A maker of truck bodies needs a press tool for a shallow steel cover panel, such as a locker door: the lower half of a draw die. Later tools trim and pierce the panel. One person loads oiled blanks by hand at the front, and panels leave at the rear. The upper half will be designed afterwards to suit this one. Setters move the die by crane between press and store, so no part of it may go together the wrong way round. The press has a light curtain, but gaps that close between this half's own moving parts should still be covered at the front and rear.

We build about ten such die halves a year, ordered singly and mostly for different panels. We are a general toolmaker with turning, grinding, milling, sheet-metal, welding and heat-treatment shops. Foundries, forges, plate stockists and suppliers of standard die parts are nearby.

| Item | Target or limit |
|---|---|
| Panel | mild steel 0.8 mm, 310 MPa tensile; 1,000 x 550 mm inside, corners R45, 30 mm deep, recesses up to 8 mm |
| Blank | 1,133 x 683 mm, about 5 kg; its resting place adjustable by 3 mm each way at every edge |
| Press | 3,150 kN; air cushion below the bolster, up to 400 kN and 100 mm of stroke |
| Bolster | 28 mm T-slots at 200 mm pitch; 50 mm cushion pins on a 200 mm grid midway between them; two 40 mm locating pins 1,400 mm apart |
| Crane | 3,500 kg; any two lifting points carry the whole die with a factor of 5 |
| Storage bay | 2,100 x 1,450 mm |
| Output | 10 panels a minute |
| Life | 500,000 panels with only touch-up of the forming faces |
| Cost to make | 60,000 euros, before tryout |

# The design

**Loads from the panel**

1. **Drawing force: 760 kN.** The wall's perimeter is 2 x (1,000 + 550) - 8 x 45 + 2π x 45 = 3,023 mm. Times 0.8 mm and 310 MPa, that is 750 kN, and I rate the punch for 760. Setting the recesses at the bottom of the stroke adds to this. My estimate is 1,300 kN or more in all, still to be tested. The bending of the punch's top and of the shoe under that force must be worked out before release. For side thrust I allow a tenth of the drawing force, 76 kN.

**Who holds the blank, and who moves**

2. **The punch stands still below, and a blank holder rides on the press cushion around it.** The alternative hangs the punch on the slide and puts the holding force in springs. At 400 kN that means eight gas springs of 50 kN, bought for every die, while the press already has an adjustable cushion.

3. **The holder lifts 60 mm.** That is the 30 mm draw and 30 mm to spare, so its face rises to 505 mm and the punch's top stays at 475. The cushion's stop ends the lift. Four retainer spools stop the holder at 75 mm, so the cushion never loads them. They keep the holder captive when the die is lifted or turned over.

**Three tonnes, not four and a half**

4. **Shoe, punch and holder are ribbed castings in grey iron GJL-300.** Solid steel blocks of the same outlines weigh about 2,130, 1,320 and 1,030 kg, together 4.5 t against a 3.5 t crane. Welded boxes could meet the mass, but every rib is then cut, fitted and welded. With single orders and a cost limit, lost-foam casting wins: a foam pattern is cut for one pour, needs no draft and takes ribs cheaply.

5. **The punch's inner ribs stand on the shoe's.** The punch has 40 mm body walls and a top 47 to 55 mm thick over eight open cells. Its foot, 1,090 x 640 mm, carries the outer walls' load across to the shoe's next 40 mm ribs. The net foot area is about 390,000 mm², so 760 kN presses with 2 MPa, and 1,300 kN with 3.3 MPa.

**Keeping a 2.5 mm gap**

6. **The holder slides on the punch itself.** Pillars in the shoe would add their own bores and the punch's dowels to the chain between holder and punch. Eight bronze wear plates with graphite plugs, 100 x 125 x 20 mm, sit on the punch instead. Play is 0.1 mm a side. The pads are scraped to ±0.03 mm, so four of them take at most 0.12 of the 0.2 mm across. At full working lift about 100 mm of each plate is still engaged.

7. **The holder's face is 1,160 x 720 mm, hardened and polished.** Four grooves, 5 mm deep, take beads of the upper die and brake the sheet along the four sides. No groove turns the corners, where the sheet already crowds itself. The flat under the blank's rim is about 0.17 m², so 400 kN gives 2.4 MPa.

8. **Ten hardened blocks set the clamping gap, and ten more stop the holder.** Each balance block stands on a 0.8 mm shim, level with the top of the blank. Each bottoming block is directly below one. If the press's full 3,150 kN were shared equally, a block would see 315,000 / 2,289 mm² = 138 MPa on its chamfered, counterbored top.

9. **Heels at both ends guide the upper die.** Six hardened plates line the two end pockets. With 76 kN on one plate, the pressure is 76,000 / 16,900 mm² = 4.5 MPa.

**One way round**

10. **Punch, holder and upper die are handed.** The punch's dowels and screws are set unevenly. A post on the shoe enters a hole in the holder, which otherwise stands 85 mm high. The left guide pocket is 330 mm wide and the right one 340, so a reversed upper die can't enter. A plain square rail post would enter its sleeve in four ways, so two neighbouring corners are cut off it by 6 mm, and a plate welded under the sleeve closes one corner. Only the parked and working ways pass. One M8 and one M6 screw hold each rail bracket and gauge, since with two alike a bracket would also fit upside down and a gauge back to front. The four brackets are alike and fit any corner. Wear plates have a lead-in on both edges, so that either way up is right.

**Getting the blank in by hand**

11. **Six gauges centre the blank.** Four side gauges carry rollers, over which it slides before it drops. Two end gauges have flared tops. All have slotted feet for tryout.

12. **Four roller rails carry the blank in and the panel out.** Fixed rails would make the die about 1,510 mm wide, too much for the 1,450 mm bay. Each rail therefore has a square post in a square sleeve: lift it out, turn it a quarter and put it back 80 mm higher, level with the gauge rollers. A clamp screw enters one of two dimples, which set the height.

**Lifting and hands**

13. **Four 50 mm pins pass through pairs of ears.** On two pins, each carries 14.6 kN. Between ear centres 142 mm apart, that bends a pin with 14,600 x 142 / 4 = 520,000 N·mm, or 42 MPa. Quenched and tempered 42CrMo4 yields at about 650 MPa. An ear takes 7.3 kN at 80 mm from the shoe's wall, under 2 MPa at its 70 x 180 mm root.

14. **Sheet guards cover the gap under the holder at front and rear.** They overlap it by 12 mm at full working lift. Their cut-outs over the shoe's ribs and beside its ears end 10 mm below its top; if they rose to 192 mm, as they must over the ears themselves, they would leave slots 12 mm high. Close round the inner ear of each pair a gap of at most about 7 mm remains. The guards end 636 mm from the centre, short of the holder's trunnions, which stand through their plane.

**Making**

- Shoe, punch, holder: lost-foam cast, stress relieved, milled. Most machined seats stand on raised pads, so the cutter stays off the raw faces. The punch's form is ball milled, surface hardened and polished.
- Guide plates: 42CrMo4, milled, hardened, ground.
- Blocks and cushion pins: C45, turned, hardened, ground in sets, so that they share the load.
- Spools and lifting pins: turned from 42CrMo4 bar.
- Gauges, brackets, corner plates, cheeks, guards: S235, laser cut, bent or welded where needed. They are soft and cheap to renew.
- Rail posts and sleeves: sawn from square bar and tube. Two corners of each post are milled off. Rollers and axles: turned.
- Bought: wear plates, pull dowels, cap screws, nuts, washers, ball-lock keepers. Where a wear plate comes without a lead-in on both edges, we mill it.

**Assembly**

1. Before the punch is hardened, set it true on the shoe and ream both dowel holes through the two.
2. Screw the wear plates to the punch. Lower it into the shoe, drive the dowels and fit the screws.
3. Fit the bottoming blocks.
4. Screw the cushion pins into the holder and lower it over the punch and the key post.
5. Fit the spools and check 75 mm of lift.
6. Add guide plates, shims, balance blocks, end gauges and guards.
7. Add the welded side gauges and brackets, then the gauge rollers.
8. Drop in the riveted and welded rails and clamp them. Push in the lifting pins and keepers.

**Check against the brief**

The model below still lacks the changes named under "Covered gaps". They hold up its release, as do the buyer's answers, the gauges' wear, the costing and the sums for punch and shoe at 1,300 kN.

| Target | Verdict |
|---|---|
| Panel size and depth | Met in the punch's form: 1,000 x 550, 30 deep, recesses to 8. Ledges along its edges lie 11 and 9 mm below the flat top; buyer: does the limit of 8 cover them? The drawn panel is to be tested |
| Blank adjustable by 3 mm | Met: at least 3.5 mm inward and 6 outward |
| Press and cushion | Wall force 760 kN and holder force 400 kN are within them; the force with recesses is to be tested |
| Bolster | Met: U-slots 800 apart, locating bores 1,400 apart, twelve cushion pins on the grid |
| Crane, 3,500 kg | Met for this half: 2,985 kg; the upper half must be lifted separately unless it weighs under 515 kg |
| Two lifting points, factor 5 | Met: about 15 on the pins' yield, more in the ears |
| Bay, 2,100 x 1,450 mm | Met: 1,845 x 1,274, rails parked and one pin drawn back |
| 10 panels a minute | To be tested |
| 500,000 panels | Missed: the soft gauges will wear out, and the brief allows only touch-up of the forming faces. The gauges need hardened faces towards the blank, or the buyer's leave to renew them; the rest is to be tested |
| One way round | Met for punch, holder, upper die, rails, wear plates, rail brackets and gauges; missed for the whole die, which also fits the bolster after a half turn. Buyer: may a stop be bolted to the bolster, where the lug on the shoe's left end would strike it if turned? |
| Covered gaps | Missed: the gap under the retainers' heads, which closes from 75 to 15 mm, can be reached through the holder's windows, as can the one over the key post, which closes from 122 to 62 mm; the rail brackets' pads close on the guards' tops from 93 to 33 mm; and the front and rear are open beyond 636 mm from the centre, as are the ends, which the press's side guards must cover. The sheet guards must run on past the trunnions, cut closely round the outer ears and boxed out around the trunnions as high as they rise, with room for the slings still to be worked out; the holder's windows and notches at the retainers, and its window over the key post, need screwed covers, sunk flush because the guards pass 5 mm in front; and the pads need skirts that overlap the guards |
| 60,000 euros | Not costed: castings, bought parts and shop hours must be priced first; foam patterns, stock plate and bought wear plates serve it |

Two trade-offs remain. Even 1.5 MPa on the rim needs about 255 kN, a third of the drawing force, so I can't have both a low holder force and a firm grip. The front right and rear left rails must come out to reach those corners' T-bolts.

design.py (build123d, millimetres) builds the pieces and their assembly, and ends with product, the parts list, where each made piece names the folder of its shop programs. Its other words: bodies: what moves as one, the first standing still; joins: how the copies of a body hold; joints: a tree, each at 0 in the pose drawn; stops: copies that meet at the end of a range; order: each copy with the way it comes from, and how far; show: about six seconds of the product at work; set: formed after fitting; carries: the load of its use; yearly: how many are made in a year; spec: the ratings, loads, sizes and flows of such a product; tolerances: datums, sizes and fits that matter, by piece. Part 1 of 2:

FILE: design.py
"""Lower half of a single-action draw die for a truck cover panel, holder down."""
from math import cos, radians, sin, tan

from build123d import *


# The job: sheet thickness, and the most that punch and holder bear, in newtons
SHEET, DRAW_FORCE, HOLDER_FORCE = 0.8, 760000, 400000

# Shoe. The three castings share one datum: the middle of the shoe's base.
SHOE_X, SHOE_Y, SHOE_TOP = 777, 485, 180
FLANGE_Y, FLANGE_T, RIB, RIB_TOP, RIB_TOE, RIB_PITCH = 580, 55, 36, 160, 570, 200
SLOT_X, SLOT_Y, SLOT_W, SLOT_PAD, SLOT_TOP = 400, 534, 36, 76, 60  # for M24 T-bolts in T-slots 28, DIN 650
GRID = SLOT_X / 2  # pitch of the bolster's T-slots, and of its pin holes, which lie midway between them
LOCATOR_D, LOCATOR_DEPTH, LOCATOR_MOUTH, LOCATOR_BOSS = 40, 40, 48, 90  # H7, for the bolster's round and diamond locating pins
EAR_XS, EAR_TOES, EAR_T, EAR_TOP, EAR_R, EAR_CHIN = (600, 742), (630, 610), 70, 190, 72, 50
EYE_Y, EYE_Z, EYE_D = 565, 125, 52
LUG_X, LUG_YS, LUG_TOP = 915, (200, 285), 150
SHOE_CELLS = ([(20, 260), (300, 500), (540, 740)], [(20, 240)]), ([(20, 180), (220, 500), (540, 740)], [(280, 440)])
SHOE_CORE_TOP = 120  # cored from below
BOSS_D, BOSS_TOP, PUNCH_SEAT = 80, 185, 170
KEY_AT, KEY_D, KEY_TOP, KEY_HOLE = (200, 400), 50, 300, 70  # a post that lets the holder down one way round only
EDGE_R, EAR_EDGE_R, CORE_R = 5, 10, 20
BASE_CHAMFER, CHAMFER = 3, 1  # cast round the bases, and milled on the cut edges that a hand meets

# Blank holder
HOLDER_X, HOLDER_Y, HOLDER_BASE, DECK, SEAT = 670, 480, 215, 410, 415
END_X, GUIDE_FLOOR, HEEL_YS, STEP_Y, STEP_TOP, CORNER_TOP = 825, 250, (176, 265), 328, 380, 330
PAD = 5  # machined pads stand so far proud
WINDOW_XS, WINDOW_Y, WINDOW_ZS = [(-95, 95), (130, 335), (395, 635)], 345, (255, 362)
NOTCH_W = 60
TRUNNION_X, TRUNNION_Z, TRUNNION_D, TRUNNION_L, COLLAR_D, COLLAR_T = 758, 268, 50, 65, 90, 20
MOUNT_X, MOUNT_Y, MOUNT_W, MOUNT_Z = 365, 492, 60, 365  # bosses for the rail brackets
OPENING = 1040, 590, 65
HOLDER_CORES = [((570, 630), (115, 225), (HOLDER_BASE, WINDOW_ZS[1])), ((710, 790), (325, 440), (HOLDER_BASE, 285)),
                ((680, 790), (230, 295), (HOLDER_BASE, 340)), ((490, 620), (-60, 60), WINDOW_ZS), ((575, 635), (262, 400), WINDOW_ZS)]
TRAVEL = 60  # the working lift, which the cushion's own stop ends: draw depth and 30 more
SPARE = 15  # the retainers stand so far clear of it

# The holder's face: the hardened top of a plinth with sloping sides
FACE_L, FACE_W, FACE_GAP, FACE = 1160, 720, 2.5, 445
PLINTH_L, PLINTH_W, PLINTH_LIP = 1190, 790, 7
BEAD_X, BEAD_Y, BEAD_LENGTHS, BEAD_R, BEAD_DEPTH, SHOULDER_R = 524, 299, (894, 504), 6, 5, 3
RUN_OUT_D = 14  # each groove ends in a countersink's cone in place of a ball's round
BLANK_X, BLANK_Y, RELIEF_R = 567, 342, 8  # the gauges' faces stand here

# Punch
PUNCH_L, PUNCH_W, PUNCH_R, DRAW, TAPER, NOSE_R = 1000, 550, 45, 30, 10, 5
PUNCH_TOP, FORM_R, CREST_R = FACE + DRAW, 3, 2.5
HEAD_BASE, BODY_INSET, FOOT_OUT, FOOT_TOP = 400, 15, 45, 208
PUNCH_CELLS, PUNCH_SKIN = ([(20, 260), (300, 445)], [(20, 220)]), 55  # cored from below
PANEL, WALL_SLOPE = (0, 9, 924, 472, 15), 35  # the flat top: x, y, length, width, corner
POCKET, LOCK, CREASE = (0, -12, 488, 294, 40, 8), (380, -82, 116, 148, 14, 5), (0, -206, 890, 20, 8, 2.5)  # the same, and depth
DIMPLE_Y, DIMPLE_D, DIMPLE_DEPTH = 22, 36, 3
HINGE_PITCH, HINGE_XS, HINGE_WS, HINGE_R, HINGE_DEPTH = 294, (-410, -318), (112, 48), 12, 4
HOIST_X, HOIST_Y, HOIST_Z, HOIST_PAD = 410, 283, 365, 56  # for M16 swivel hoist rings, above the centre of mass
VENT_D, DRAIN_D = 5, 20  # air and oil under the sheet leave through punch and shoe
RIM_DROP, SIDE_LEDGE, END_LEDGE = 2, (365, 435, 11), (212, 230, 9)  # the rim ramps down to a ledge along each side: foot, top, depth

# Guides
PLATE_T, PLAY, LEAD_IN, LEAD_ANGLE = 20, 0.1, 8, 30
PLATE_R, PLATE_CHAMFER = 2, 0.5  # corners and edges of the plates
GUIDE_BAND = 0.03  # plus or minus: the pads of punch and holder that set the play are scraped to it
LEDGE_OUT, LEDGE_H = 14, 20  # each plate stands on a machined ledge
WEAR_W, WEAR_H, WEAR_Z, WEAR_X, WEAR_Y = 100, 125, 322, 300, 130  # VDI 3357
WEAR_HOLES = [(x, y) for x in (-25, 25) for y in (-37.5, 37.5)]
GUIDE_W, GUIDE_H, GUIDE_X, GUIDE_Z, HEEL_FACE = 140, 140, 752, 328, 190
HEEL_OFFSETS = 0, 10, 0, 0  # the rear left plate stands further in, so that the upper die enters one way round only
GUIDE_HOLES = [(x, y) for x in (-40, 40) for y in (-45, 40)]

# Blocks, cushion pins, retainers, lifting pins
BLOCK_D, BLOCK_H, BLOCK_PITCH, BLOCK_SINK, BLOCK_BOSS = 60, FACE - SEAT, 30, 12, 70
SHIM_T = SHEET  # the balance blocks stand level with the top of the blank
END_BLOCK, SIDE_BLOCK = (632, 268), (355, 428)
CUSHION_D, CUSHION_L, CUSHION_HOLE, STUD_D, STUD_L, TOMMY_D, TOMMY_AT = 50, 210, 60, 16, 30, 10, 40
RELIEF_D, RELIEF_W = 13, 4
SPOOL_X, SPOOL_Y, SPOOL_D, SPOOL_HEAD, SPOOL_HEAD_T, SPOOL_HOLE = 487, 440, 30, 44, 12, 34  # under the notches
SPOOL_SEAT = WINDOW_ZS[0] + PAD
SPOOL_L = SPOOL_SEAT + TRAVEL + SPARE - BOSS_TOP
PIN_D, PIN_L, PIN_HEAD, PIN_HEAD_T, PIN_OUT = 50, 250, 60, 15, 138
KEEPER_AT, KEEPER_D, KEEPER_HOLE = 16, 8, 8.2

# Gauges
END_GAUGE_Y, END_GAUGE_W, END_GAUGE_T, END_GAUGE_FOOT, END_GAUGE_H, BEND_R = 122, 90, 6, 72, 50, 8
FLARE_L, FLARE_ANGLE, END_SLOT_AT, END_SLOT_PITCH = 48, 30, 48, 44
GAUGE_X, FOOT_W, FOOT_L, FOOT_T, FOOT_SLOT_AT, FOOT_SLOT_PITCH, SLOT_L = 422, 68, 84, 10, 52, 43, 22
GAUGE_PAD_Y, AXLE_Y, AXLE_Z = 465, 28, 90
UPRIGHT_T, UPRIGHT_L, UPRIGHT_H, UPRIGHT_FACE, UPRIGHT_CROWN, UPRIGHT_R = 15, 76, 100, 35, (5, 47), 18
WHEEL_D, WHEEL_W, HUB_D, HUB_L, WHEEL_SINK = 56, 28, 26, 7, 12
WHEEL_BORE, WHEEL_CUP, BUSH_HEAD, BUSH_HEAD_T, BUSH_BORE, END_PLAY = 16, 24, 22, 3, 10.5, 0.3
BUSH_D, BUSH_L = WHEEL_BORE - 0.06, WHEEL_W + HUB_L - WHEEL_SINK + END_PLAY

# Feed rails
POST_Y, POST_OFF, POST, POST_R, POST_L = 565, 28, 22, 2, 300
POST_CUT, CORNER_LEG, CORNER_T = 6, 12, 4  # two corners are cut off the post, and a plate closes one of the sleeve's: only two ways pass
BRACKET_T, BRACKET_H, BRACKET_TOE, BRACKET_PITCH = 6, 70, 27, 40
SLEEVE_W, SLEEVE_WALL, SLEEVE_R, SLEEVE_L = 30, 3.5, 5, 60  # square tube that keys the post
NUT_AF, NUT_H, NUT_PILOT, NUT_PILOT_H = 14, 6.5, 10.5, 0.9  # DIN 929 M8
CLAMP_D, CLAMP_L, CLAMP_ARM, CLAMP_R, CLAMP_THREAD = 8, 56, 36, 12, 24
CLAMP_TIP, DIMPLE_PILOT = 2, 5  # the screw's cone sits so deep in a dimple of the post
RAIL_Z, ROLLER_D, ROLLER_W, ROLLER_PITCH = 437, 32, POST - 1, 47
ROLLER_AXLE, ROLLER_BORE, TENON_D, TENON_HOLE = 10, 10.2, 6, 6.2  # the axles' shoulders hold the cheeks apart
RIVET_D, RIVET_H = 9, 1.2
FIRST_ROLLER, DROOP, CHEEK_T, CHEEK_UP, CHEEK_DOWN, CHEEK_END, POST_TOP = -59, 12, 4, 9, 26, 13, -17
SLEEVE_TOP = MOUNT_Z + SLEEVE_L / 2
TAB_W, TAB_DOWN = 30, RAIL_Z - SLEEVE_TOP  # each cheek's tab is welded to the post, and parks on the sleeve
RAIL_RISE = 80  # in use the rails stand level with the gauge rollers
RAIL_OUT = POST_L - POST_TOP - TAB_DOWN + 5  # lifted so far, a rail is free of its sleeve and can be turned

# Guards
GUARD_X, GUARD_ZS, GUARD_T, GUARD_RIB_W = 636, (125, 287), 3, 70
GUARD_CUTS, GUARD_EAR_XS = (170, 192), (514, 561)  # cut-outs end below the shoe's top, and rise only over the ears themselves
GUARD_SCREW_XS, GUARD_SCREW_Z = (-460, -106, 106, 460), 142
GUARD_BREAK = 0.3  # its edges are broken so much on both faces

# ISO metric coarse pitch; ISO 4762 head and key; clearance hole; counterbore
METRIC = {6: (1, 10, 5, 6.6, 11), 8: (1.25, 13, 6, 9, 15), 10: (1.5, 16, 8, 11, 18), 12: (1.75, 18, 10, 13.5, 20), 16: (2, 24, 14, 17.5, 26)}
UP, DOWN = (Align.CENTER, Align.CENTER, Align.MIN), (Align.CENTER, Align.CENTER, Align.MAX)
SIDES = (-1, 1)


def four(x, y, z=0):
    """A place and its images in both centre lines."""
    return sorted({(sx * x, sy * y, z) for sx in SIDES for sy in SIDES})


def at_height(places, z):
    return [Pos(x, y, z) for x, y, _ in places]


def upright(x, y, z, nx, ny):
    """A seat on a wall that faces (nx, ny): local z out of the wall, local y up."""
    return Location(Plane((x, y, z), x_dir=(-ny, nx, 0), z_dir=(nx, ny, 0)))


def on(seats, points, lift=0):
    return [seat * Pos(x, y, lift) for seat in seats for x, y in points]


def pair(pitch):
    return [(-pitch / 2, 0), (pitch / 2, 0)]


def block_seats(z):
    ends = four(*END_BLOCK) + four(END_BLOCK[0], 0)
    return [p * Rot(Z=90) for p in at_height(ends, z)] + at_height(four(*SIDE_BLOCK), z)


def under(places, z):
    return [p * Rot(X=180) for p in at_height(places, z)]


# Where the pieces sit
SIDE_PIN_XS, SIDE_PIN_Y, END_PIN_X = (0.5 * GRID, 1.5 * GRID), 2 * GRID, 3.5 * GRID
CUSHION_PINS = [p for x in SIDE_PIN_XS for p in four(x, SIDE_PIN_Y)] + four(END_PIN_X, GRID)
LOCATORS = four(END_PIN_X, 0)
# Screws and dowels are set unevenly, so that the punch fits one way round only
PUNCH_SCREWS = [(s * x, y, 0) for x, y in ((440, -298), (440, 298), (140, -298), (100, 298)) for s in SIDES]
PUNCH_DOWELS = [(-522, -200, 0), (522, 230, 0)]
HOISTS = [upright(x, y, HOIST_Z, 0, y / abs(y)) for x, y, _ in four(HOIST_X, HOIST_Y)]
VENTS = [(x, y + POCKET[1], 0) for x, y, _ in four(215, 118)] + [(*LOCK[:2], 0), (LOCK[0], DIMPLE_Y + 6, 0)]
VENTS += [(x, CREASE[1], 0) for x, _, _ in four(215, 0)]
DRAINS = four(140, 120) + four(380, 120)  # from each of the punch's cells
PUNCH_SINK, PLATE_SINK = 17, 13
SPOOLS = four(SPOOL_X, SPOOL_Y)
EYE_L = EAR_XS[1] - EAR_XS[0] + EAR_T
EYES = [upright(x, y, EYE_Z, x / abs(x), 0) for x, y, _ in four(EAR_XS[1] + EAR_T / 2, EYE_Y)]
PUNCH_RECESS = PUNCH_L + 2 * FOOT_OUT + 6, PUNCH_W + 2 * FOOT_OUT + 6, PUNCH_R
FACE_OPENING = PUNCH_L + 2 * FACE_GAP, PUNCH_W + 2 * FACE_GAP, PUNCH_R + FACE_GAP
GAUGE_PAD_XS = GAUGE_X - FOOT_W / 2 - 1, GAUGE_X + FOOT_W / 2 + 1
RELIEFS = [(x, y, FOOT_W + 12, 140) for x, y, _ in four(GAUGE_X, BLANK_Y + 66)] + [(s * (BLANK_X + 46), END_GAUGE_Y, 100, END_GAUGE_W + 12) for s in SIDES]
BEADS = [(Pos(x, y, FACE) * Rot(Z=90 * (y == 0)), BEAD_LENGTHS[y == 0] - RUN_OUT_D) for x, y, _ in four(0, BEAD_Y) + four(BEAD_X, 0)]
BEAD_ENDS = [end for place, run in BEADS for end in on([place], pair(run))]
WEAR_BACK = PUNCH_L / 2 - BODY_INSET + PAD, PUNCH_W / 2 - BODY_INSET + PAD
WEAR_SEATS = [upright(x, y, WEAR_Z, 0, y / abs(y)) for x, y, _ in four(WEAR_X, WEAR_BACK[1])]
WEAR_SEATS += [upright(x, y, WEAR_Z, x / abs(x), 0) for x, y, _ in four(WEAR_BACK[0], WEAR_Y)]
WEAR_PAD_W, TRACK_W, TRACK_H = WEAR_W + 10, WEAR_W + 20, DECK - HOLDER_BASE
TRACKS = [seat * Pos(0, HOLDER_BASE + TRACK_H / 2 - WEAR_Z, PLATE_T + PLAY) * Rot(X=180) for seat in WEAR_SEATS]  # the holder's pads, which run on the wear plates
WALL_FACE, REBATE = HOLDER_X + 2 * PAD, (GUIDE_W + 10, GUIDE_H + 4)
HEEL_SEATS = [upright(x, y, GUIDE_Z, 0, -y / abs(y)) * Pos(Z=offset) for (x, y, _), offset in zip(four(GUIDE_X, HEEL_FACE), HEEL_OFFSETS)]
WALL_SEATS = [upright(s * WALL_FACE, 0, GUIDE_Z, s, 0) for s in SIDES]
GUIDE_SEATS = HEEL_SEATS + WALL_SEATS
END_GAUGES = [Pos(s * BLANK_X, END_GAUGE_Y, SEAT) * Rot(Z=90 - 90 * s) for s in SIDES]
END_SLOTS = [(END_SLOT_AT, s * END_SLOT_PITCH / 2) for s in SIDES]
SIDE_GAUGES = [Pos(x, y, SEAT) * Rot(Z=180 * (y < 0)) for x, y, _ in four(GAUGE_X, BLANK_Y)]
FOOT_SLOTS = [(s * FOOT_SLOT_PITCH / 2, FOOT_SLOT_AT) for s in SIDES]
MOUNTS = [upright(x, y, MOUNT_Z, 0, y / abs(y)) for x, y, _ in four(MOUNT_X, MOUNT_Y)]
BRACKET_HOLES = [(0, s * BRACKET_PITCH / 2) for s in SIDES]
NUT_SEAT = upright(SLEEVE_W / 2, 0, 0, 1, 0)
PARKED = MOUNT_Z - RAIL_Z - POST_TOP  # the clamp's height on the post
DIMPLES = [upright(POST / 2, 0, PARKED, 1, 0), upright(0, POST / 2, PARKED - RAIL_RISE, 0, 1)]  # parked, and at work
GUARD_SEATS = [upright(0, s * SHOE_Y, 0, 0, s) for s in SIDES]
GUARD_HOLES = [(x, GUARD_SCREW_Z) for x in GUARD_SCREW_XS]
BEND_ROLLER = FIRST_ROLLER + 3 * ROLLER_PITCH
ROLLERS = [(FIRST_ROLLER + k * ROLLER_PITCH, 0) for k in range(4)]
ROLLERS += [(BEND_ROLLER + k * ROLLER_PITCH * cos(radians(DROOP)), -k * ROLLER_PITCH * sin(radians(DROOP))) for k in (1, 2)]

# Tapped holes: mouths, thread, thread depth
SHOE_TAPS = [(at_height(PUNCH_SCREWS, PUNCH_SEAT), 16, 28), (at_height(SPOOLS, BOSS_TOP), 16, 42),
             (on(block_seats(BOSS_TOP), pair(BLOCK_PITCH)), 8, 20), (on(GUARD_SEATS, GUARD_HOLES), 6, 12)]
PUNCH_TAPS = [(on(WEAR_SEATS, WEAR_HOLES), 12, 22), (HOISTS, 16, 32)]
HOLDER_TAPS = [(under(CUSHION_PINS, HOLDER_BASE), STUD_D, STUD_L + 4), (on(block_seats(SEAT), pair(BLOCK_PITCH)), 8, 20),
               (on(WALL_SEATS, GUIDE_HOLES), 12, 22)]
PAIR = 6, 8  # the two screws of each gauge and rail bracket differ, so that it fits one way round only
HOLDER_TAPS += [(on(seats, [points[k]]), size, depth) for k, size in enumerate(PAIR)
                for seats, points, depth in ((END_GAUGES, END_SLOTS, 20), (SIDE_GAUGES, FOOT_SLOTS, 20), (MOUNTS, BRACKET_HOLES, 18))]
HEEL_TAPS = [(on(HEEL_SEATS, GUIDE_HOLES), 12, 22)]
PUNCH_DOWEL = 16, 60, 28  # ISO 8735: diameter, length, depth of its hole in the shoe
DOWEL_OVER = 0.015  # m6
DOWEL_BAND = [0, 0.03]  # of the punch's holes, once its form is hardened


def bore(mouths, d, depth):
    with Locations(*mouths):
        Cylinder(d / 2, depth, align=DOWN, mode=Mode.SUBTRACT)


def drill_depth(size, depth):
    return depth + 2 * METRIC[size][0]


def tap(taps):
    for mouths, size, depth in taps:
        bore(mouths, size, depth)
        bore(mouths, size - METRIC[size][0], drill_depth(size, depth))


def counterbore(mouths, size, sink, depth):
    bore(mouths, METRIC[size][3], depth)
    bore(mouths, METRIC[size][4], sink)


def countersink(mouths, d, mouth, depth):
    bore(mouths, d, depth)
    with Locations(*mouths):
        Cone(d / 2, mouth / 2, (mouth - d) / 2, align=DOWN, mode=Mode.SUBTRACT)


def box(xs, ys, zs, corner=0, mode=Mode.ADD):
    """A block between limits with its images in both centre lines; upright corners rounded."""
    with BuildPart() as one:
        Box(xs[1] - xs[0], ys[1] - ys[0], zs[1] - zs[0], align=UP)
        if corner:
            fillet(one.edges().filter_by(Axis.Z), corner)
    with Locations(*four(sum(xs) / 2, sum(ys) / 2, zs[0])):
        add(one.part, mode=mode)


def pads(seats, width, height, stock, thick=PAD):
    with Locations(*[seat * Pos(Z=stock) for seat in seats]):
        Box(width, height, thick + stock, align=DOWN)


def ledges(seats, width, height, stock):
    """A shoulder under each slide plate of that height."""
    with Locations(*[seat * Pos(0, stock - height / 2, LEDGE_OUT) for seat in seats]):
        Box(width, LEDGE_H + stock, LEDGE_OUT + 2 * PAD, align=(Align.CENTER, Align.MAX, Align.MAX))


def core(cells, zs):
    for xs in cells[0]:
        for ys in cells[1]:
            box(xs, ys, zs, CORE_R, Mode.SUBTRACT)


def make_ear(toe):
    nose = EYE_Y + EAR_R
    with BuildPart() as ear:
        with BuildSketch(Plane.YZ) as side:
            Polygon((SHOE_Y - 30, 0), (toe, 0), (nose, EAR_CHIN), (nose, EAR_TOP), (SHOE_Y - 30, EAR_TOP), align=None)
            fillet(side.vertices().group_by(Axis.X)[-1], EAR_R)
        extrude(amount=EAR_T / 2, both=True)
        fillet([e for e in ear.edges() if e.center().Z > 1 and e.center().Y > SHOE_Y and abs(e.center().X) > 1], EAR_EDGE_R)
    return ear.part


def shoe_casting(stock=0):
    """The shoe before any hole is drilled; stock lies on the faces that are machined."""
    with BuildPart() as shoe:
        box((-SHOE_X, SHOE_X), (-SHOE_Y, SHOE_Y), (0, SHOE_TOP))
        box((-EAR_XS[0], EAR_XS[0]), (-FLANGE_Y, FLANGE_Y), (0, FLANGE_T))
        with BuildSketch(*[Plane.YZ.offset(k * RIB_PITCH) for k in (-1, 0, 1)]):
            Polygon((-RIB_TOE, FLANGE_T), (RIB_TOE, FLANGE_T), (SHOE_Y, RIB_TOP), (-SHOE_Y, RIB_TOP), align=None)
        extrude(amount=RIB / 2, both=True)
        fillet([e for e in shoe.edges() if SHOE_Y + 1 < abs(e.center().Y) and e.center().Z > FLANGE_T + 1], EDGE_R)
        fillet([e for e in shoe.edges() if SHOE_Y - 1 < abs(e.center().Y) and FLANGE_T - 1 < e.center().Z < RIB_TOP + 1 and abs(e.center().X) < EAR_XS[0] - 1
                and (abs(e.center().Y) < SHOE_Y + 1 or e.center().Z < FLANGE_T + 1)], EDGE_R - 1)
        for x, toe in zip(EAR_XS, EAR_TOES):
            with Locations(*[Pos(s * x, 0) * Rot(Z=turn) for s in SIDES for turn in (0, 180)]):
                add(make_ear(toe))
        with BuildSketch(Plane.XZ.offset(-LUG_YS[0])) as lug:
            Polygon((-LUG_X, 0), (-SHOE_X, 0), (-SHOE_X, LUG_TOP), (-LUG_X, LUG_TOP), align=None)
            fillet(lug.vertices().group_by(Axis.X)[0].sort_by(Axis.Y)[-1], CORE_R)
        extrude(amount=LUG_YS[0] - LUG_YS[1])
        fillet([e for e in shoe.edges() if e.center().X < -SHOE_X - 1 and e.center().Z > 1 and e.center().Y in LUG_YS], EAR_EDGE_R)
        chamfer(shoe.faces().sort_by(Axis.Z)[0].edges(), BASE_CHAMFER)
        # Seats for the T-bolts' washers, the bottoming blocks and the spools
        box((SLOT_X - SLOT_PAD / 2, SLOT_X + SLOT_PAD / 2), (SLOT_Y, FLANGE_Y), (BASE_CHAMFER, SLOT_TOP + stock))
        with Locations(*four(SLOT_X, SLOT_Y)):
            Cylinder(SLOT_PAD / 2, SLOT_TOP + stock, align=UP)
        with Locations(*block_seats(SHOE_TOP), *at_height(SPOOLS, SHOE_TOP)):
            Cylinder(BOSS_D / 2, BOSS_TOP + stock - SHOE_TOP, align=UP)
        with Locations((*KEY_AT, SHOE_TOP)):
            Cylinder(KEY_D / 2, KEY_TOP - SHOE_TOP, align=UP)
        with BuildSketch(Plane.XY.offset(PUNCH_SEAT + stock)):
            RectangleRounded(PUNCH_RECESS[0] - 2 * stock, PUNCH_RECESS[1] - 2 * stock, PUNCH_RECESS[2])
        extrude(amount=SHOE_TOP, mode=Mode.SUBTRACT)
        for row in SHOE_CELLS:
            core(row, (0, SHOE_CORE_TOP))
        with Locations(*LOCATORS):
            Cylinder(LOCATOR_BOSS / 2, SHOE_CORE_TOP, align=UP)
        if stock:
            extrude(shoe.faces().group_by(Axis.Z)[0], stock)
    return shoe.part


def make_shoe():
    with BuildPart() as shoe:
        add(shoe_casting())
        with BuildSketch():
            with Locations(*four(SLOT_X, FLANGE_Y)):
                SlotCenterToCenter(2 * (FLANGE_Y - SLOT_Y), SLOT_W, rotation=90)
        extrude(amount=SLOT_TOP, mode=Mode.SUBTRACT)
        # The slots' top edges and mouths are broken
        slots = [e for e in shoe.edges() if abs(abs(e.center().X) - SLOT_X) < SLOT_W / 2 + 1 and abs(e.center().Y) > SLOT_Y - SLOT_W / 2 - 1]
        chamfer([e for e in slots if e.center().Z > BASE_CHAMFER + 1 and abs(e.center().Y) > SLOT_Y or e.center().Z > SLOT_TOP - 1], CHAMFER)
        countersink(EYES, EYE_D, EYE_D + 2 * CHAMFER, EYE_L)
        countersink(under(LOCATORS, 0), LOCATOR_D, LOCATOR_MOUTH, LOCATOR_DEPTH)
        bore(at_height(CUSHION_PINS, BOSS_TOP), CUSHION_HOLE, BOSS_TOP)
        bore(at_height(PUNCH_DOWELS, PUNCH_SEAT), PUNCH_DOWEL[0], PUNCH_DOWEL[2])
        bore(at_height(DRAINS, PUNCH_SEAT), DRAIN_D, PUNCH_SEAT - SHOE_CORE_TOP)
        tap(SHOE_TAPS)
    return shoe.part


def punch_casting(stock=0):
    """Foot, body, pads and the head up to the form."""
    with BuildPart() as punch:
        for out, corner, z0, z1 in ((FOOT_OUT, PUNCH_R, PUNCH_SEAT - stock, FOOT_TOP), (-BODY_INSET, PUNCH_R - BODY_INSET, FOOT_TOP, HEAD_BASE),
                                    (stock, PUNCH_R + stock, HEAD_BASE, PUNCH_TOP + stock if stock else FACE)):
            with BuildSketch(Plane.XY.offset(z0)):
                RectangleRounded(PUNCH_L + 2 * out, PUNCH_W + 2 * out, corner)
            extrude(amount=z1 - z0)
        fillet([e for face in punch.faces() for wire in face.inner_wires() for e in wire.edges()], EDGE_R)
        pads(WEAR_SEATS, WEAR_PAD_W, WEAR_H + 10, stock)
        ledges(WEAR_SEATS, WEAR_PAD_W, WEAR_H, stock)
        pads(HOISTS, HOIST_PAD, HOIST_PAD, stock, HOIST_Y - PUNCH_W / 2 + BODY_INSET)
        core(PUNCH_CELLS, (PUNCH_SEAT - stock, PUNCH_TOP - PUNCH_SKIN))
    return punch.part


def make_rim():
    """The drawn wall, whose top dips to a ledge between the corners."""
    top = PUNCH_TOP - RIM_DROP
    with BuildPart() as rim:
        with BuildSketch(Plane.XY.offset(FACE)):
            RectangleRounded(PUNCH_L, PUNCH_W, PUNCH_R)
        extrude(amount=DRAW, taper=TAPER)
        for plane, (a, b, depth) in ((Plane.XZ, SIDE_LEDGE), (Plane.YZ, END_LEDGE)):
            with BuildSketch(plane.offset(-PUNCH_L)) as dip:
                half = [(a, PUNCH_TOP - depth), (b, top), (PUNCH_L, top), (PUNCH_L, top + DRAW)]
                Polygon(*half, *[(-u, z) for u, z in half[::-1]], align=None)
                fillet([v for v in dip.vertices() if abs(v.X) < PUNCH_L], 3 * NOSE_R)
            extrude(amount=2 * PUNCH_L, mode=Mode.SUBTRACT)
        split(bisect_by=Plane.YZ, keep=Keep.BOTTOM)
        mirror(about=Plane.YZ)
        walls = [f for f in rim.faces() if abs(f.normal_at().Z - sin(radians(TAPER))) < 0.01]
        edges = [e for f in walls for e in f.edges() if e.bounding_box().min.Z > FACE + 1]
        fillet(edges, NOSE_R)
    return rim.part


def make_panel():
    """The punch's flat top with the panel's embosses."""
    rims = []
    for x, y, length, width, corner, depth in (POCKET, LOCK, CREASE):
        with BuildSketch(Plane.XY.offset(PUNCH_TOP)) as outline, Locations((x, y)):
            RectangleRounded(length, width, corner)
        rims.append((outline.sketch, depth))
    with BuildSketch(Plane.XY.offset(PUNCH_TOP)) as outline, Locations((LOCK[0], DIMPLE_Y)):
        Circle(DIMPLE_D / 2)
    rims.append((outline.sketch, DIMPLE_DEPTH))
    for s in SIDES:
        with BuildSketch(Plane.XY.offset(PUNCH_TOP)) as outline:
            half = [(-PUNCH_L / 2, HINGE_WS[0] / 2), (HINGE_XS[0], HINGE_WS[0] / 2), (HINGE_XS[1], HINGE_WS[1] / 2)]
            with Locations((0, DIMPLE_Y + s * HINGE_PITCH / 2)):
                Polygon(*[(x, -y) for x, y in half], *half[::-1], align=None)
            fillet(outline.vertices(), HINGE_R)
        rims.append((outline.sketch, HINGE_DEPTH))
    rooms = []
    for rim, depth in rims:
        with BuildPart() as room:
            extrude(rim, depth, dir=(0, 0, -1), taper=WALL_SLOPE)
            fillet(room.faces().sort_by(Axis.Z)[0].edges(), FORM_R)
        rooms.append(room.part)
    with BuildPart() as panel:
        with BuildSketch(Plane.XY.offset(PUNCH_TOP)), Locations(PANEL[:2]):
            RectangleRounded(*PANEL[2:])
        extrude(amount=-SIDE_LEDGE[2] - 1, taper=-WALL_SLOPE)
        add(rooms, mode=Mode.SUBTRACT)
        fillet(panel.faces().sort_by(Axis.Z)[-1].edges(), CREST_R)
    return panel.part


def make_punch():
    with BuildPart() as punch:
        add([make_rim(), make_panel()])
        fillet(punch.edges(Select.NEW), CREST_R)
        add(punch_casting())
        counterbore(at_height(PUNCH_SCREWS, FOOT_TOP), 16, PUNCH_SINK, FOOT_TOP - PUNCH_SEAT)
        bore(at_height(PUNCH_DOWELS, FOOT_TOP), PUNCH_DOWEL[0], FOOT_TOP - PUNCH_SEAT)
        bore(at_height(VENTS, PUNCH_TOP), VENT_D, PUNCH_SKIN)
        tap(PUNCH_TAPS)
    return punch.part


def holder_casting(stock=0):
    """The holder before any hole is drilled; stock lies on the faces that are machined."""
    half = [(HOLDER_Y, HOLDER_BASE), (HOLDER_Y, CORNER_TOP), (STEP_Y, CORNER_TOP), (STEP_Y, STEP_TOP), (HEEL_YS[1], STEP_TOP),
            (HEEL_YS[1], DECK), (HEEL_YS[0], DECK), (HEEL_YS[0], GUIDE_FLOOR)]
    with BuildPart() as trunnion:
        Cylinder(TRUNNION_D / 2, TRUNNION_L, align=UP)
        with Locations((0, 0, TRUNNION_L)):
            Cylinder(COLLAR_D / 2, COLLAR_T, align=DOWN)
        fillet([e for e in trunnion.edges().filter_by(GeomType.CIRCLE) if e.center().Z > 1], EDGE_R - 1)
    with BuildPart() as holder:
        with BuildSketch(Plane.YZ):
            Polygon(*half, *[(-y, z) for y, z in half[::-1]], align=None)
        extrude(amount=END_X, both=True)
        box((-HOLDER_X, HOLDER_X), (-HOLDER_Y, HOLDER_Y), (HOLDER_BASE, DECK))
        fillet([e for e in holder.edges() if e.center().Z > HOLDER_BASE + 1], EDGE_R)
        chamfer(holder.faces().sort_by(Axis.Z)[0].edges(), BASE_CHAMFER)
        with Locations(*[upright(x, y, TRUNNION_Z, 0, y / abs(y)) for x, y, _ in four(TRUNNION_X, HOLDER_Y)]):
            add(trunnion.part)
        # Plinth that carries the face
        with BuildSketch(Plane.XY.offset(DECK)):
            Rectangle(PLINTH_L, PLINTH_W)
        with BuildSketch(Plane.XY.offset(FACE - PLINTH_LIP)):
            Rectangle(FACE_L, FACE_W)
        loft(ruled=True)
        box((-FACE_L / 2, FACE_L / 2), (-FACE_W / 2, FACE_W / 2), (FACE - PLINTH_LIP, FACE + stock))
        # Machined seats: gauges, balance blocks, storage blocks, guide plates, rail brackets
        box(GAUGE_PAD_XS, (BLANK_Y, GAUGE_PAD_Y), (DECK, SEAT + stock))
        with Locations(*[seat * Pos(END_GAUGE_FOOT / 2 + 2, 0, stock) for seat in END_GAUGES]):
            Box(END_GAUGE_FOOT + 4, END_GAUGE_W + 10, PAD + stock, align=DOWN)
        with Locations(*block_seats(DECK)):
            Cylinder(BLOCK_BOSS / 2, PAD + stock, align=UP)
        box((HOLDER_X + EDGE_R, END_X - EDGE_R), (STEP_Y + EDGE_R, HOLDER_Y - EDGE_R), (CORNER_TOP, CORNER_TOP + PAD + stock))
        pads(WALL_SEATS, GUIDE_W, GUIDE_H, stock, 2 * PAD)
        ledges(GUIDE_SEATS, GUIDE_W, GUIDE_H, stock)
        pads(MOUNTS, MOUNT_W, 2 * (DECK - MOUNT_Z), stock, MOUNT_Y - HOLDER_Y + EDGE_R)
        # Opening for the punch, with a pad for each wear plate
        with BuildSketch(Plane.XY.offset(HOLDER_BASE)):
            RectangleRounded(*OPENING)
        extrude(amount=SEAT - HOLDER_BASE, mode=Mode.SUBTRACT)
        with BuildSketch(Plane.XY.offset(SEAT)):
            RectangleRounded(FACE_OPENING[0] - 2 * stock, FACE_OPENING[1] - 2 * stock, FACE_OPENING[2])
        extrude(amount=FACE, mode=Mode.SUBTRACT)
        pads(TRACKS, TRACK_W, TRACK_H, stock, 3 * PAD)
        # Cored windows and pockets; notches over the retainers
        for xs in WINDOW_XS:
            box(xs, (WINDOW_Y, HOLDER_Y + CORE_R), WINDOW_ZS, 10, Mode.SUBTRACT)
        for x, (_, rib) in zip(SIDE_PIN_XS, WINDOW_XS):  # the ribs widen over the cushion pins
            box((x - CUSHION_D / 2, rib + CORE_R), (WINDOW_Y - CORE_R, SIDE_PIN_Y + CUSHION_D / 2), WINDOW_ZS, 10)
        bore([Pos(*KEY_AT, WINDOW_ZS[0])], KEY_HOLE, WINDOW_ZS[0] - HOLDER_BASE)
        for xs, ys, zs in HOLDER_CORES:
            box(xs, ys, zs, CORE_R, Mode.SUBTRACT)
        with BuildSketch(Plane.XY.offset(WINDOW_ZS[1])):
            with Locations(*four(SPOOL_X, HOLDER_Y + EDGE_R)):
                SlotCenterToCenter(2 * (HOLDER_Y + EDGE_R - SPOOL_Y), NOTCH_W, rotation=90)
        extrude(amount=DECK, mode=Mode.SUBTRACT)
        with Locations(*at_height(SPOOLS, WINDOW_ZS[0])):
            Cylinder(SPOOL_HEAD / 2 + 2, SPOOL_SEAT + stock - WINDOW_ZS[0], align=UP)
        if stock:
            extrude(holder.faces().group_by(Axis.Z)[0], stock)
    return holder.part


def bead_section():
    """A bead groove with its two shoulders, under a face at y = 0."""
    with BuildSketch() as section:
        Rectangle(3 * BEAD_R, 2 * BEAD_R, align=(Align.CENTER, Align.MIN))
        with Locations((0, BEAD_R - BEAD_DEPTH)):
            Circle(BEAD_R)
        fillet([v for v in section.vertices() if abs(v.X) < BEAD_R and abs(v.Y) < 1], SHOULDER_R)
    return section.sketch


def make_holder():
    with BuildPart() as holder:
        add(holder_casting())
        tops = [f for f in holder.faces().filter_by(Plane.XY) if round(f.center().Z) in (FACE, CORNER_TOP + PAD)]
        wall_pads = [e for e in holder.edges() if round(abs(e.center().X)) == WALL_FACE and round(e.center().Z) == GUIDE_Z + GUIDE_H / 2]
        chamfer([e for f in tops for e in f.outer_wire().edges()] + wall_pads, CHAMFER)
        for place, run in BEADS:
            with BuildSketch(Plane(place * Location(Plane.YZ))):
                add(bead_section())
            extrude(amount=run / 2, both=True, mode=Mode.SUBTRACT)
        with Locations(*BEAD_ENDS):
            Cone(0, RUN_OUT_D / 2, RUN_OUT_D / 2, align=DOWN, mode=Mode.SUBTRACT)
        with BuildSketch(Plane.XY.offset(SEAT)):
            for x, y, length, width in RELIEFS:
                with Locations((x, y)):
                    RectangleRounded(length, width, RELIEF_R)
        extrude(amount=FACE - SEAT, mode=Mode.SUBTRACT)
        with BuildSketch(*[Plane(seat) for seat in HEEL_SEATS]), Locations((0, -GUIDE_H / 2)):
            Rectangle(*REBATE, align=(Align.CENTER, Align.MIN))
        extrude(amount=PLATE_T, mode=Mode.SUBTRACT)
        chamfer([e for e in holder.edges(Select.NEW).filter_by(Axis.Z) if abs(e.center().X) > END_X - 1], CHAMFER)
        bore(at_height(SPOOLS, SPOOL_SEAT), SPOOL_HOLE, SPOOL_SEAT - HOLDER_BASE)
        tap(HOLDER_TAPS + HEEL_TAPS)
    return holder.part


def turned(profile):
    """A round piece from its half section, (radius, z)."""
    with BuildPart() as piece:
        with BuildSketch(Plane.XZ):
            Polygon(*profile, align=None)
        revolve(axis=Axis.Z)
    return piece.part


def step(d, z0, z1, c0=0, c1=0):
    """One diameter of a half section, with a chamfer at either end."""
    points = [(d / 2 - c0, z0), (d / 2, z0 + c0), (d / 2, z1 - c1), (d / 2 - c1, z1)]
    return list(dict.fromkeys(points))


# Outsides of the turned pieces, rising in z
BLOCK = step(BLOCK_D, 0, BLOCK_H, 1, 1)
CUSHION_PIN = step(STUD_D, -STUD_L, -RELIEF_W, 1.5) + step(RELIEF_D, -RELIEF_W, 0) + step(CUSHION_D, 0, CUSHION_L, 1, 2)
SPOOL = step(SPOOL_D, 0, SPOOL_L, 0.5) + step(SPOOL_HEAD, SPOOL_L, SPOOL_L + SPOOL_HEAD_T, 0.5, 1)
LIFTING_PIN = step(PIN_D, -PIN_L, 0, 4) + step(PIN_HEAD, 0, PIN_HEAD_T, 1, 3)
WHEEL = step(HUB_D, 0, HUB_L, 0.5) + step(WHEEL_D, HUB_L, HUB_L + WHEEL_W, 2, 2)
BUSH = step(BUSH_D, 0, BUSH_L, 0.3) + step(BUSH_HEAD, BUSH_L, BUSH_L + BUSH_HEAD_T, 0, 0.3)
ROLLER = step(ROLLER_D, -ROLLER_W / 2, ROLLER_W / 2, 1, 1)
RAIL_HALF = POST / 2 + CHEEK_T
AXLE_BODY = step(ROLLER_AXLE, -POST / 2, POST / 2)


def bar(outside, hole=0):
    return turned([(hole / 2, outside[0][1]), *outside, (hole / 2, outside[-1][1])])


def make_block():
    with BuildPart() as block:
        add(bar(BLOCK))
        counterbore(on([Pos()], pair(BLOCK_PITCH), BLOCK_H), 8, BLOCK_SINK, BLOCK_H)
    return block.part


def make_cushion_pin():
    with BuildPart() as pin:
        add(bar(CUSHION_PIN))
        bore([upright(0, CUSHION_D / 2, TOMMY_AT, 0, 1)], TOMMY_D, CUSHION_D)  # for a tommy bar
    return pin.part


def make_spool():
    return bar(SPOOL, METRIC[16][3])


def make_lifting_pin():
    with BuildPart() as pin:
        add(bar(LIFTING_PIN))
        bore([upright(PIN_D / 2, 0, KEEPER_AT - PIN_L, 1, 0)], KEEPER_HOLE, PIN_D)
    return pin.part


def make_wheel():
    with BuildPart() as wheel:
        add(bar(WHEEL, WHEEL_BORE))
        bore([Pos(Z=HUB_L + WHEEL_W)], WHEEL_CUP, WHEEL_SINK)
    return wheel.part


def make_bush():
    return bar(BUSH, BUSH_BORE)


def make_roller():
    return bar(ROLLER, ROLLER_BORE)


def make_axle():
    """Both tenons are riveted over the cheeks."""
    end = step(TENON_D, POST / 2, RAIL_HALF) + step(RIVET_D, RAIL_HALF, RAIL_HALF + RIVET_H, 0, RIVET_H / 2)
    return bar([(r, -z) for r, z in end[::-1]] + AXLE_BODY + end)


def slide_plate(width, height, holes, turns=(0,)):
    """A plate that rubs on its +z face, with a lead-in along its upper edge, and along the lower one if turned by 180 too."""
    with BuildPart() as plate:
        with BuildSketch():
            RectangleRounded(width, height, PLATE_R)
        extrude(amount=PLATE_T)
        counterbore(on([Pos()], holes, PLATE_T), 12, PLATE_SINK, PLATE_T)
        back, *_, front = plate.faces().sort_by(Axis.Z)
        chamfer(back.outer_wire().edges() + front.edges(), PLATE_CHAMFER)
        with BuildSketch(*[Plane(Rot(Z=turn) * Location(Plane.YZ)) for turn in turns]), Locations((height / 2, PLATE_T)):
            Polygon((0, 0), (-LEAD_IN, 0), (0, -LEAD_IN * tan(radians(LEAD_ANGLE))), align=None)
        extrude(amount=width / 2, both=True, mode=Mode.SUBTRACT)
    return plate.part


def make_wear_plate():
    """Self-lubricating, VDI 3357; either way up is right."""
    return slide_plate(WEAR_W, WEAR_H, WEAR_HOLES, (0, 180))


def make_guide_plate():
    """Hardened; the upper die's self-lubricating plates run on it."""
    return slide_plate(GUIDE_W, GUIDE_H, GUIDE_HOLES)


def make_shim():
    with BuildPart() as shim:
        Cylinder(BLOCK_D / 2, SHIM_T, align=UP)
        bore(on([Pos()], pair(BLOCK_PITCH), SHIM_T), METRIC[8][3], SHIM_T)
    return shim.part


def make_guard():
    with BuildPart() as guard:
        with BuildSketch() as flat:
            with Locations((0, sum(GUARD_ZS) / 2)):
                Rectangle(2 * GUARD_X, GUARD_ZS[1] - GUARD_ZS[0])
            cuts = [(k * RIB_PITCH, GUARD_RIB_W, GUARD_CUTS[0]) for k in (-1, 0, 1)]
            cuts += [(s * GUARD_X, 2 * (GUARD_X - x), top) for s in SIDES for x, top in zip(GUARD_EAR_XS, GUARD_CUTS)]
            for x, width, top in cuts:
                with Locations((x, 0)):
                    Rectangle(width, 2 * top, mode=Mode.SUBTRACT)
            fillet(flat.vertices(), 3)
        extrude(amount=GUARD_T)
        bore(on([Pos()], GUARD_HOLES, GUARD_T), METRIC[6][3], GUARD_T)
    return guard.part


def bent(path, thick, width):
    """A strip bent along a middle line in XZ."""
    with BuildPart() as strip:
        with BuildSketch(Plane.XZ):
            with BuildLine():
                FilletPolyline(*path, radius=BEND_R + thick / 2)
            trace(line_width=thick)
        extrude(amount=width / 2, both=True)
    return strip.part


MID = END_GAUGE_T / 2
END_GAUGE_PATH = [(END_GAUGE_FOOT, MID), (MID, MID), (MID, END_GAUGE_H), (MID + FLARE_L * sin(radians(FLARE_ANGLE)), END_GAUGE_H + FLARE_L * cos(radians(FLARE_ANGLE)))]
BRACKET_PATH = [(-BRACKET_TOE, BRACKET_T / 2), (POST_OFF, BRACKET_T / 2), (POST_OFF, POST_Y - MOUNT_Y - SLEEVE_W / 2)]


def make_end_gauge():
    with BuildPart() as gauge:
        add(bent(END_GAUGE_PATH, END_GAUGE_T, END_GAUGE_W))
        with BuildSketch():
            for place, size in zip(END_SLOTS, PAIR):
                with Locations(place):
                    SlotOverall(SLOT_L, METRIC[size][3])
        extrude(amount=END_GAUGE_T, mode=Mode.SUBTRACT)
    return gauge.part


def make_gauge_foot():
    with BuildPart() as foot:
        with BuildSketch():
            with Locations((0, FOOT_L / 2)):
                RectangleRounded(FOOT_W, FOOT_L, 3)
            for place, size in zip(FOOT_SLOTS, PAIR):
                with Locations(place):
                    SlotOverall(SLOT_L, METRIC[size][3], rotation=90, mode=Mode.SUBTRACT)
        extrude(amount=FOOT_T)
    return foot.part


def make_gauge_upright():
    """Lies flat: x runs outward from the blank's edge, y up from the foot."""
    with BuildPart() as post:
        with BuildSketch() as flat:
            Polygon((0, 0), (UPRIGHT_L, 0), (UPRIGHT_CROWN[1], UPRIGHT_H), (UPRIGHT_CROWN[0], UPRIGHT_H), (0, UPRIGHT_FACE), align=None)
            fillet(flat.vertices().group_by(Axis.Y)[-1], UPRIGHT_R)
        extrude(amount=UPRIGHT_T)
        bore([Pos(AXLE_Y, AXLE_Z - FOOT_T, UPRIGHT_T)], BUSH_BORE, UPRIGHT_T)
    return post.part


def make_bracket():
    with BuildPart() as bracket:
        add(bent(BRACKET_PATH, BRACKET_T, BRACKET_H))
        for place, size in zip(BRACKET_HOLES, PAIR):
            bore(on([Pos()], [place], BRACKET_T), METRIC[size][3], BRACKET_T)
    return bracket.part


def make_sleeve():
    with BuildPart() as sleeve:
        with BuildSketch():
            RectangleRounded(SLEEVE_W, SLEEVE_W, SLEEVE_R)
            offset(amount=-SLEEVE_WALL, mode=Mode.SUBTRACT)
        extrude(amount=SLEEVE_L / 2, both=True)
        bore([NUT_SEAT], NUT_PILOT, SLEEVE_W / 2)
    return sleeve.part


def make_corner_plate():
    """Closes one corner of the sleeve's lower mouth, away from the nut and the bracket."""
    edge = -SLEEVE_W / 2
    with BuildPart() as plate:
        with BuildSketch() as flat:
            Polygon((edge, edge), (edge + CORNER_LEG, edge), (edge, edge + CORNER_LEG), align=None)
            fillet([v for v in flat.vertices() if v.X + v.Y < 2 * edge + 1], SLEEVE_R)
        extrude(amount=-CORNER_T)
    return plate.part


def make_clamp_screw():
    with BuildPart() as screw:
        with BuildLine(Plane.XZ):
            FilletPolyline((0, 0), (0, CLAMP_L), (CLAMP_ARM, CLAMP_L), radius=CLAMP_R)
        with BuildSketch():
            Circle(CLAMP_D / 2)
        sweep()
        chamfer([f.edge() for f in screw.faces().filter_by(GeomType.PLANE)], CLAMP_TIP)
    return screw.part


def make_post():
    with BuildPart() as post:
        half, cut = POST / 2, POST / 2 - POST_CUT
        with BuildSketch() as flat:
            Polygon((-cut, -half), (cut, -half), (half, -cut), (half, half), (-half, half), (-half, -cut), align=None)
            fillet(flat.vertices().group_by(Axis.Y)[-1], POST_R)
        extrude(amount=-POST_L)
        countersink(DIMPLES, CLAMP_D - 2 * CLAMP_TIP, CLAMP_D, DIMPLE_PILOT)
    return post.part


def make_cheek():
    """Side plate of a rail; its last two rollers droop to meet the blank."""
    knee, tail = tan(radians(DROOP / 2)), 2 * ROLLER_PITCH + CHEEK_END
    c, s = cos(radians(DROOP)), sin(radians(DROOP))
    edge = lambda h: [(FIRST_ROLLER - CHEEK_END, h), (BEND_ROLLER + h * knee, h), (BEND_ROLLER + tail * c + h * s, h * c - tail * s)]
    with BuildPart() as cheek:
        with BuildSketch() as flat:
            Polygon(*edge(-CHEEK_DOWN), *edge(CHEEK_UP)[::-1], align=None)
            Rectangle(TAB_W, TAB_DOWN, align=(Align.CENTER, Align.MAX))
            fillet(flat.vertices(), 3)
        extrude(amount=CHEEK_T)
        bore(on([Pos()], ROLLERS, CHEEK_T), TENON_HOLE, CHEEK_T)
    return cheek.part


def make_screw(size, length):
    """ISO 4762"""
    _, head, key, *_ = METRIC[size]
    with BuildPart() as screw:
        add(bar(step(size, -length, 0, 0.6) + step(head, 0, size, 0, size / 10)))
        with BuildSketch(Plane.XY.offset(size)):
            RegularPolygon(key / 2, 6, major_radius=False)
        extrude(amount=-0.55 * size, mode=Mode.SUBTRACT)
    return screw.part


def make_dowel(d, length):
    """ISO 8735, hardened: a flat lets the air out, and an M8 thread takes the puller."""
    with BuildPart() as dowel:
        add(bar(step(d + DOWEL_OVER, 0, length, d / 10, d / 20)))
        bore([Pos(Z=length)], 8, d)
        split(bisect_by=Plane.YZ.offset(d / 2 - 0.2), keep=Keep.BOTTOM)
    return dowel.part


def make_washer(d, hole):
    """ISO 7089; M6 and M8 are equally thick."""
    return bar(step(d, 0, WASHER_T), hole)


def make_lock_nut():
    """ISO 7040 M10"""
    with BuildPart() as nut:
        with BuildSketch():
            RegularPolygon(8, 6, major_radius=False)
        extrude(amount=8.4)
        Cylinder(7.5, 11.4, align=UP)
        Cylinder(5, 11.4, align=UP, mode=Mode.SUBTRACT)
    return nut.part


def make_weld_nut():
    """DIN 929 M8"""
    with BuildPart() as nut:
        with BuildSketch():
            RegularPolygon(NUT_AF / 2, 6, major_radius=False)
        extrude(amount=NUT_H - NUT_PILOT_H)
        Cylinder(NUT_PILOT / 2 - 0.1, NUT_PILOT_H, align=DOWN)
        bore([Pos(Z=NUT_H - NUT_PILOT_H)], CLAMP_D, NUT_H)
    return nut.part


def make_keeper():
    """Ball-lock pin through the lifting pin's tip: shank, collar on z = 0, grip, button."""
    return bar(step(KEEPER_D - 0.05, -PIN_D - 9, 0, 1) + step(12, 0, 10) + step(20, 10, 18, 2, 2) + step(6, 18, 22, 0, 0.5))


def lifted(seats, z):
    return [seat * Pos(Z=z) for seat in seats]


def spot(place):
    return [round(v, 3) for v in place.position]


def normal(place):
    return [round(v, 6) + 0.0 for v in Plane(place).z_dir]


# Each copy's place. Fours run front left, rear left, front right, rear right.
WASHER_T = 1.6
AXLES = [upright(x + x / abs(x) * UPRIGHT_T / 2, y, SEAT + AXLE_Z, x / abs(x), 0) for x, y, _ in four(GAUGE_X, BLANK_Y + AXLE_Y)]
BRACKETS = MOUNTS  # all four alike, so that each fits any corner
SLEEVES = [Pos(*spot(seat * Pos(POST_OFF, 0, POST_Y - MOUNT_Y))) * Rot(Z=180 * (seat.position.Y > 0)) for seat in BRACKETS]
RAILS = [seat * Pos(POST / 2 + SLEEVE_WALL - SLEEVE_W / 2, 0, RAIL_Z - MOUNT_Z) for seat in SLEEVES]  # clamped against the sleeve's far wall
PINS = [seat * Pos(Z=out) for seat, out in zip(EYES, (0, 0, PIN_OUT, 0))]
PLACES = {
    "Punch dowel": at_height(PUNCH_DOWELS, PUNCH_SEAT - PUNCH_DOWEL[2] + 2),
    "Punch screw": at_height(PUNCH_SCREWS, FOOT_TOP - PUNCH_SINK),
    "Wear plate": WEAR_SEATS,
    "Wear plate screw": on(WEAR_SEATS, WEAR_HOLES, PLATE_T - PLATE_SINK),
    "Bottoming block": block_seats(BOSS_TOP),
    "Bottoming block screw": on(block_seats(BOSS_TOP), pair(BLOCK_PITCH), BLOCK_H - BLOCK_SINK),
    "Cushion pin": under(CUSHION_PINS, HOLDER_BASE),
    "Retainer spool": at_height(SPOOLS, BOSS_TOP),
    "Retainer screw": at_height(SPOOLS, BOSS_TOP + SPOOL_L + SPOOL_HEAD_T),
    "Guide plate": GUIDE_SEATS,
    "Guide plate screw": on(GUIDE_SEATS, GUIDE_HOLES, PLATE_T - PLATE_SINK),
    "Shim": block_seats(SEAT),
    "Balance block": block_seats(SEAT + SHIM_T),
    "Balance block screw": on(block_seats(SEAT + SHIM_T), pair(BLOCK_PITCH), BLOCK_H - BLOCK_SINK),
    "End gauge": END_GAUGES,
    "Gauge foot": SIDE_GAUGES,
    "Gauge upright": [seat * Location(Plane.YZ.offset(-UPRIGHT_T / 2)) * Pos(Y=FOOT_T) for seat in SIDE_GAUGES],
    "Gauge washer": on(END_GAUGES, END_SLOTS[1:], END_GAUGE_T) + on(SIDE_GAUGES, FOOT_SLOTS[1:], FOOT_T),
    "Small gauge washer": on(END_GAUGES, END_SLOTS[:1], END_GAUGE_T) + on(SIDE_GAUGES, FOOT_SLOTS[:1], FOOT_T),
    "End gauge screw": on(END_GAUGES, END_SLOTS[1:], END_GAUGE_T + WASHER_T),
    "Side gauge screw": on(SIDE_GAUGES, FOOT_SLOTS[1:], FOOT_T + WASHER_T),
    "Small gauge screw": on(END_GAUGES, END_SLOTS[:1], END_GAUGE_T + WASHER_T) + on(SIDE_GAUGES, FOOT_SLOTS[:1], FOOT_T + WASHER_T),
    "Gauge roller": lifted(AXLES, END_PLAY / 2),
    "Roller bush": AXLES,
    "Roller screw": lifted(AXLES, BUSH_L + BUSH_HEAD_T),
    "Roller nut": [seat * Rot(X=180) for seat in lifted(AXLES, -UPRIGHT_T)],
    "Guard": GUARD_SEATS,
    "Guard screw": on(GUARD_SEATS, GUARD_HOLES, GUARD_T),
    "Rail bracket": BRACKETS,
    "Rail sleeve": SLEEVES,
    "Corner plate": lifted(SLEEVES, -SLEEVE_L / 2),
    "Bracket screw": on(BRACKETS, BRACKET_HOLES[1:], BRACKET_T),
    "Small bracket screw": on(BRACKETS, BRACKET_HOLES[:1], BRACKET_T),
    "Clamp nut": [seat * NUT_SEAT for seat in SLEEVES],
    "Clamp screw": [rail * Pos(POST / 2 - CLAMP_TIP, 0, MOUNT_Z - RAIL_Z) * Rot(Y=90) * Rot(Z=turn) for rail, turn in zip(RAILS, (0, 0, 0, 180))],
    "Rail post": lifted(RAILS, POST_TOP),
    "Rail cheek": [rail * Rot(X=90) * Pos(Z=z) for rail in RAILS for z in (POST / 2, -RAIL_HALF)],
    "Rail roller": on([rail * Rot(X=90) for rail in RAILS], ROLLERS),
    "Rail axle": on([rail * Rot(X=90) for rail in RAILS], ROLLERS),
    "Lifting pin": PINS,
    "Keeper": [upright(*spot(seat * Pos(Z=KEEPER_AT - PIN_L)), 0, seat.position.Y / EYE_Y) * Pos(Z=PIN_D / 2) for seat in PINS],
}


def copies(name, piece):
    return [place * piece for place in PLACES[name]]
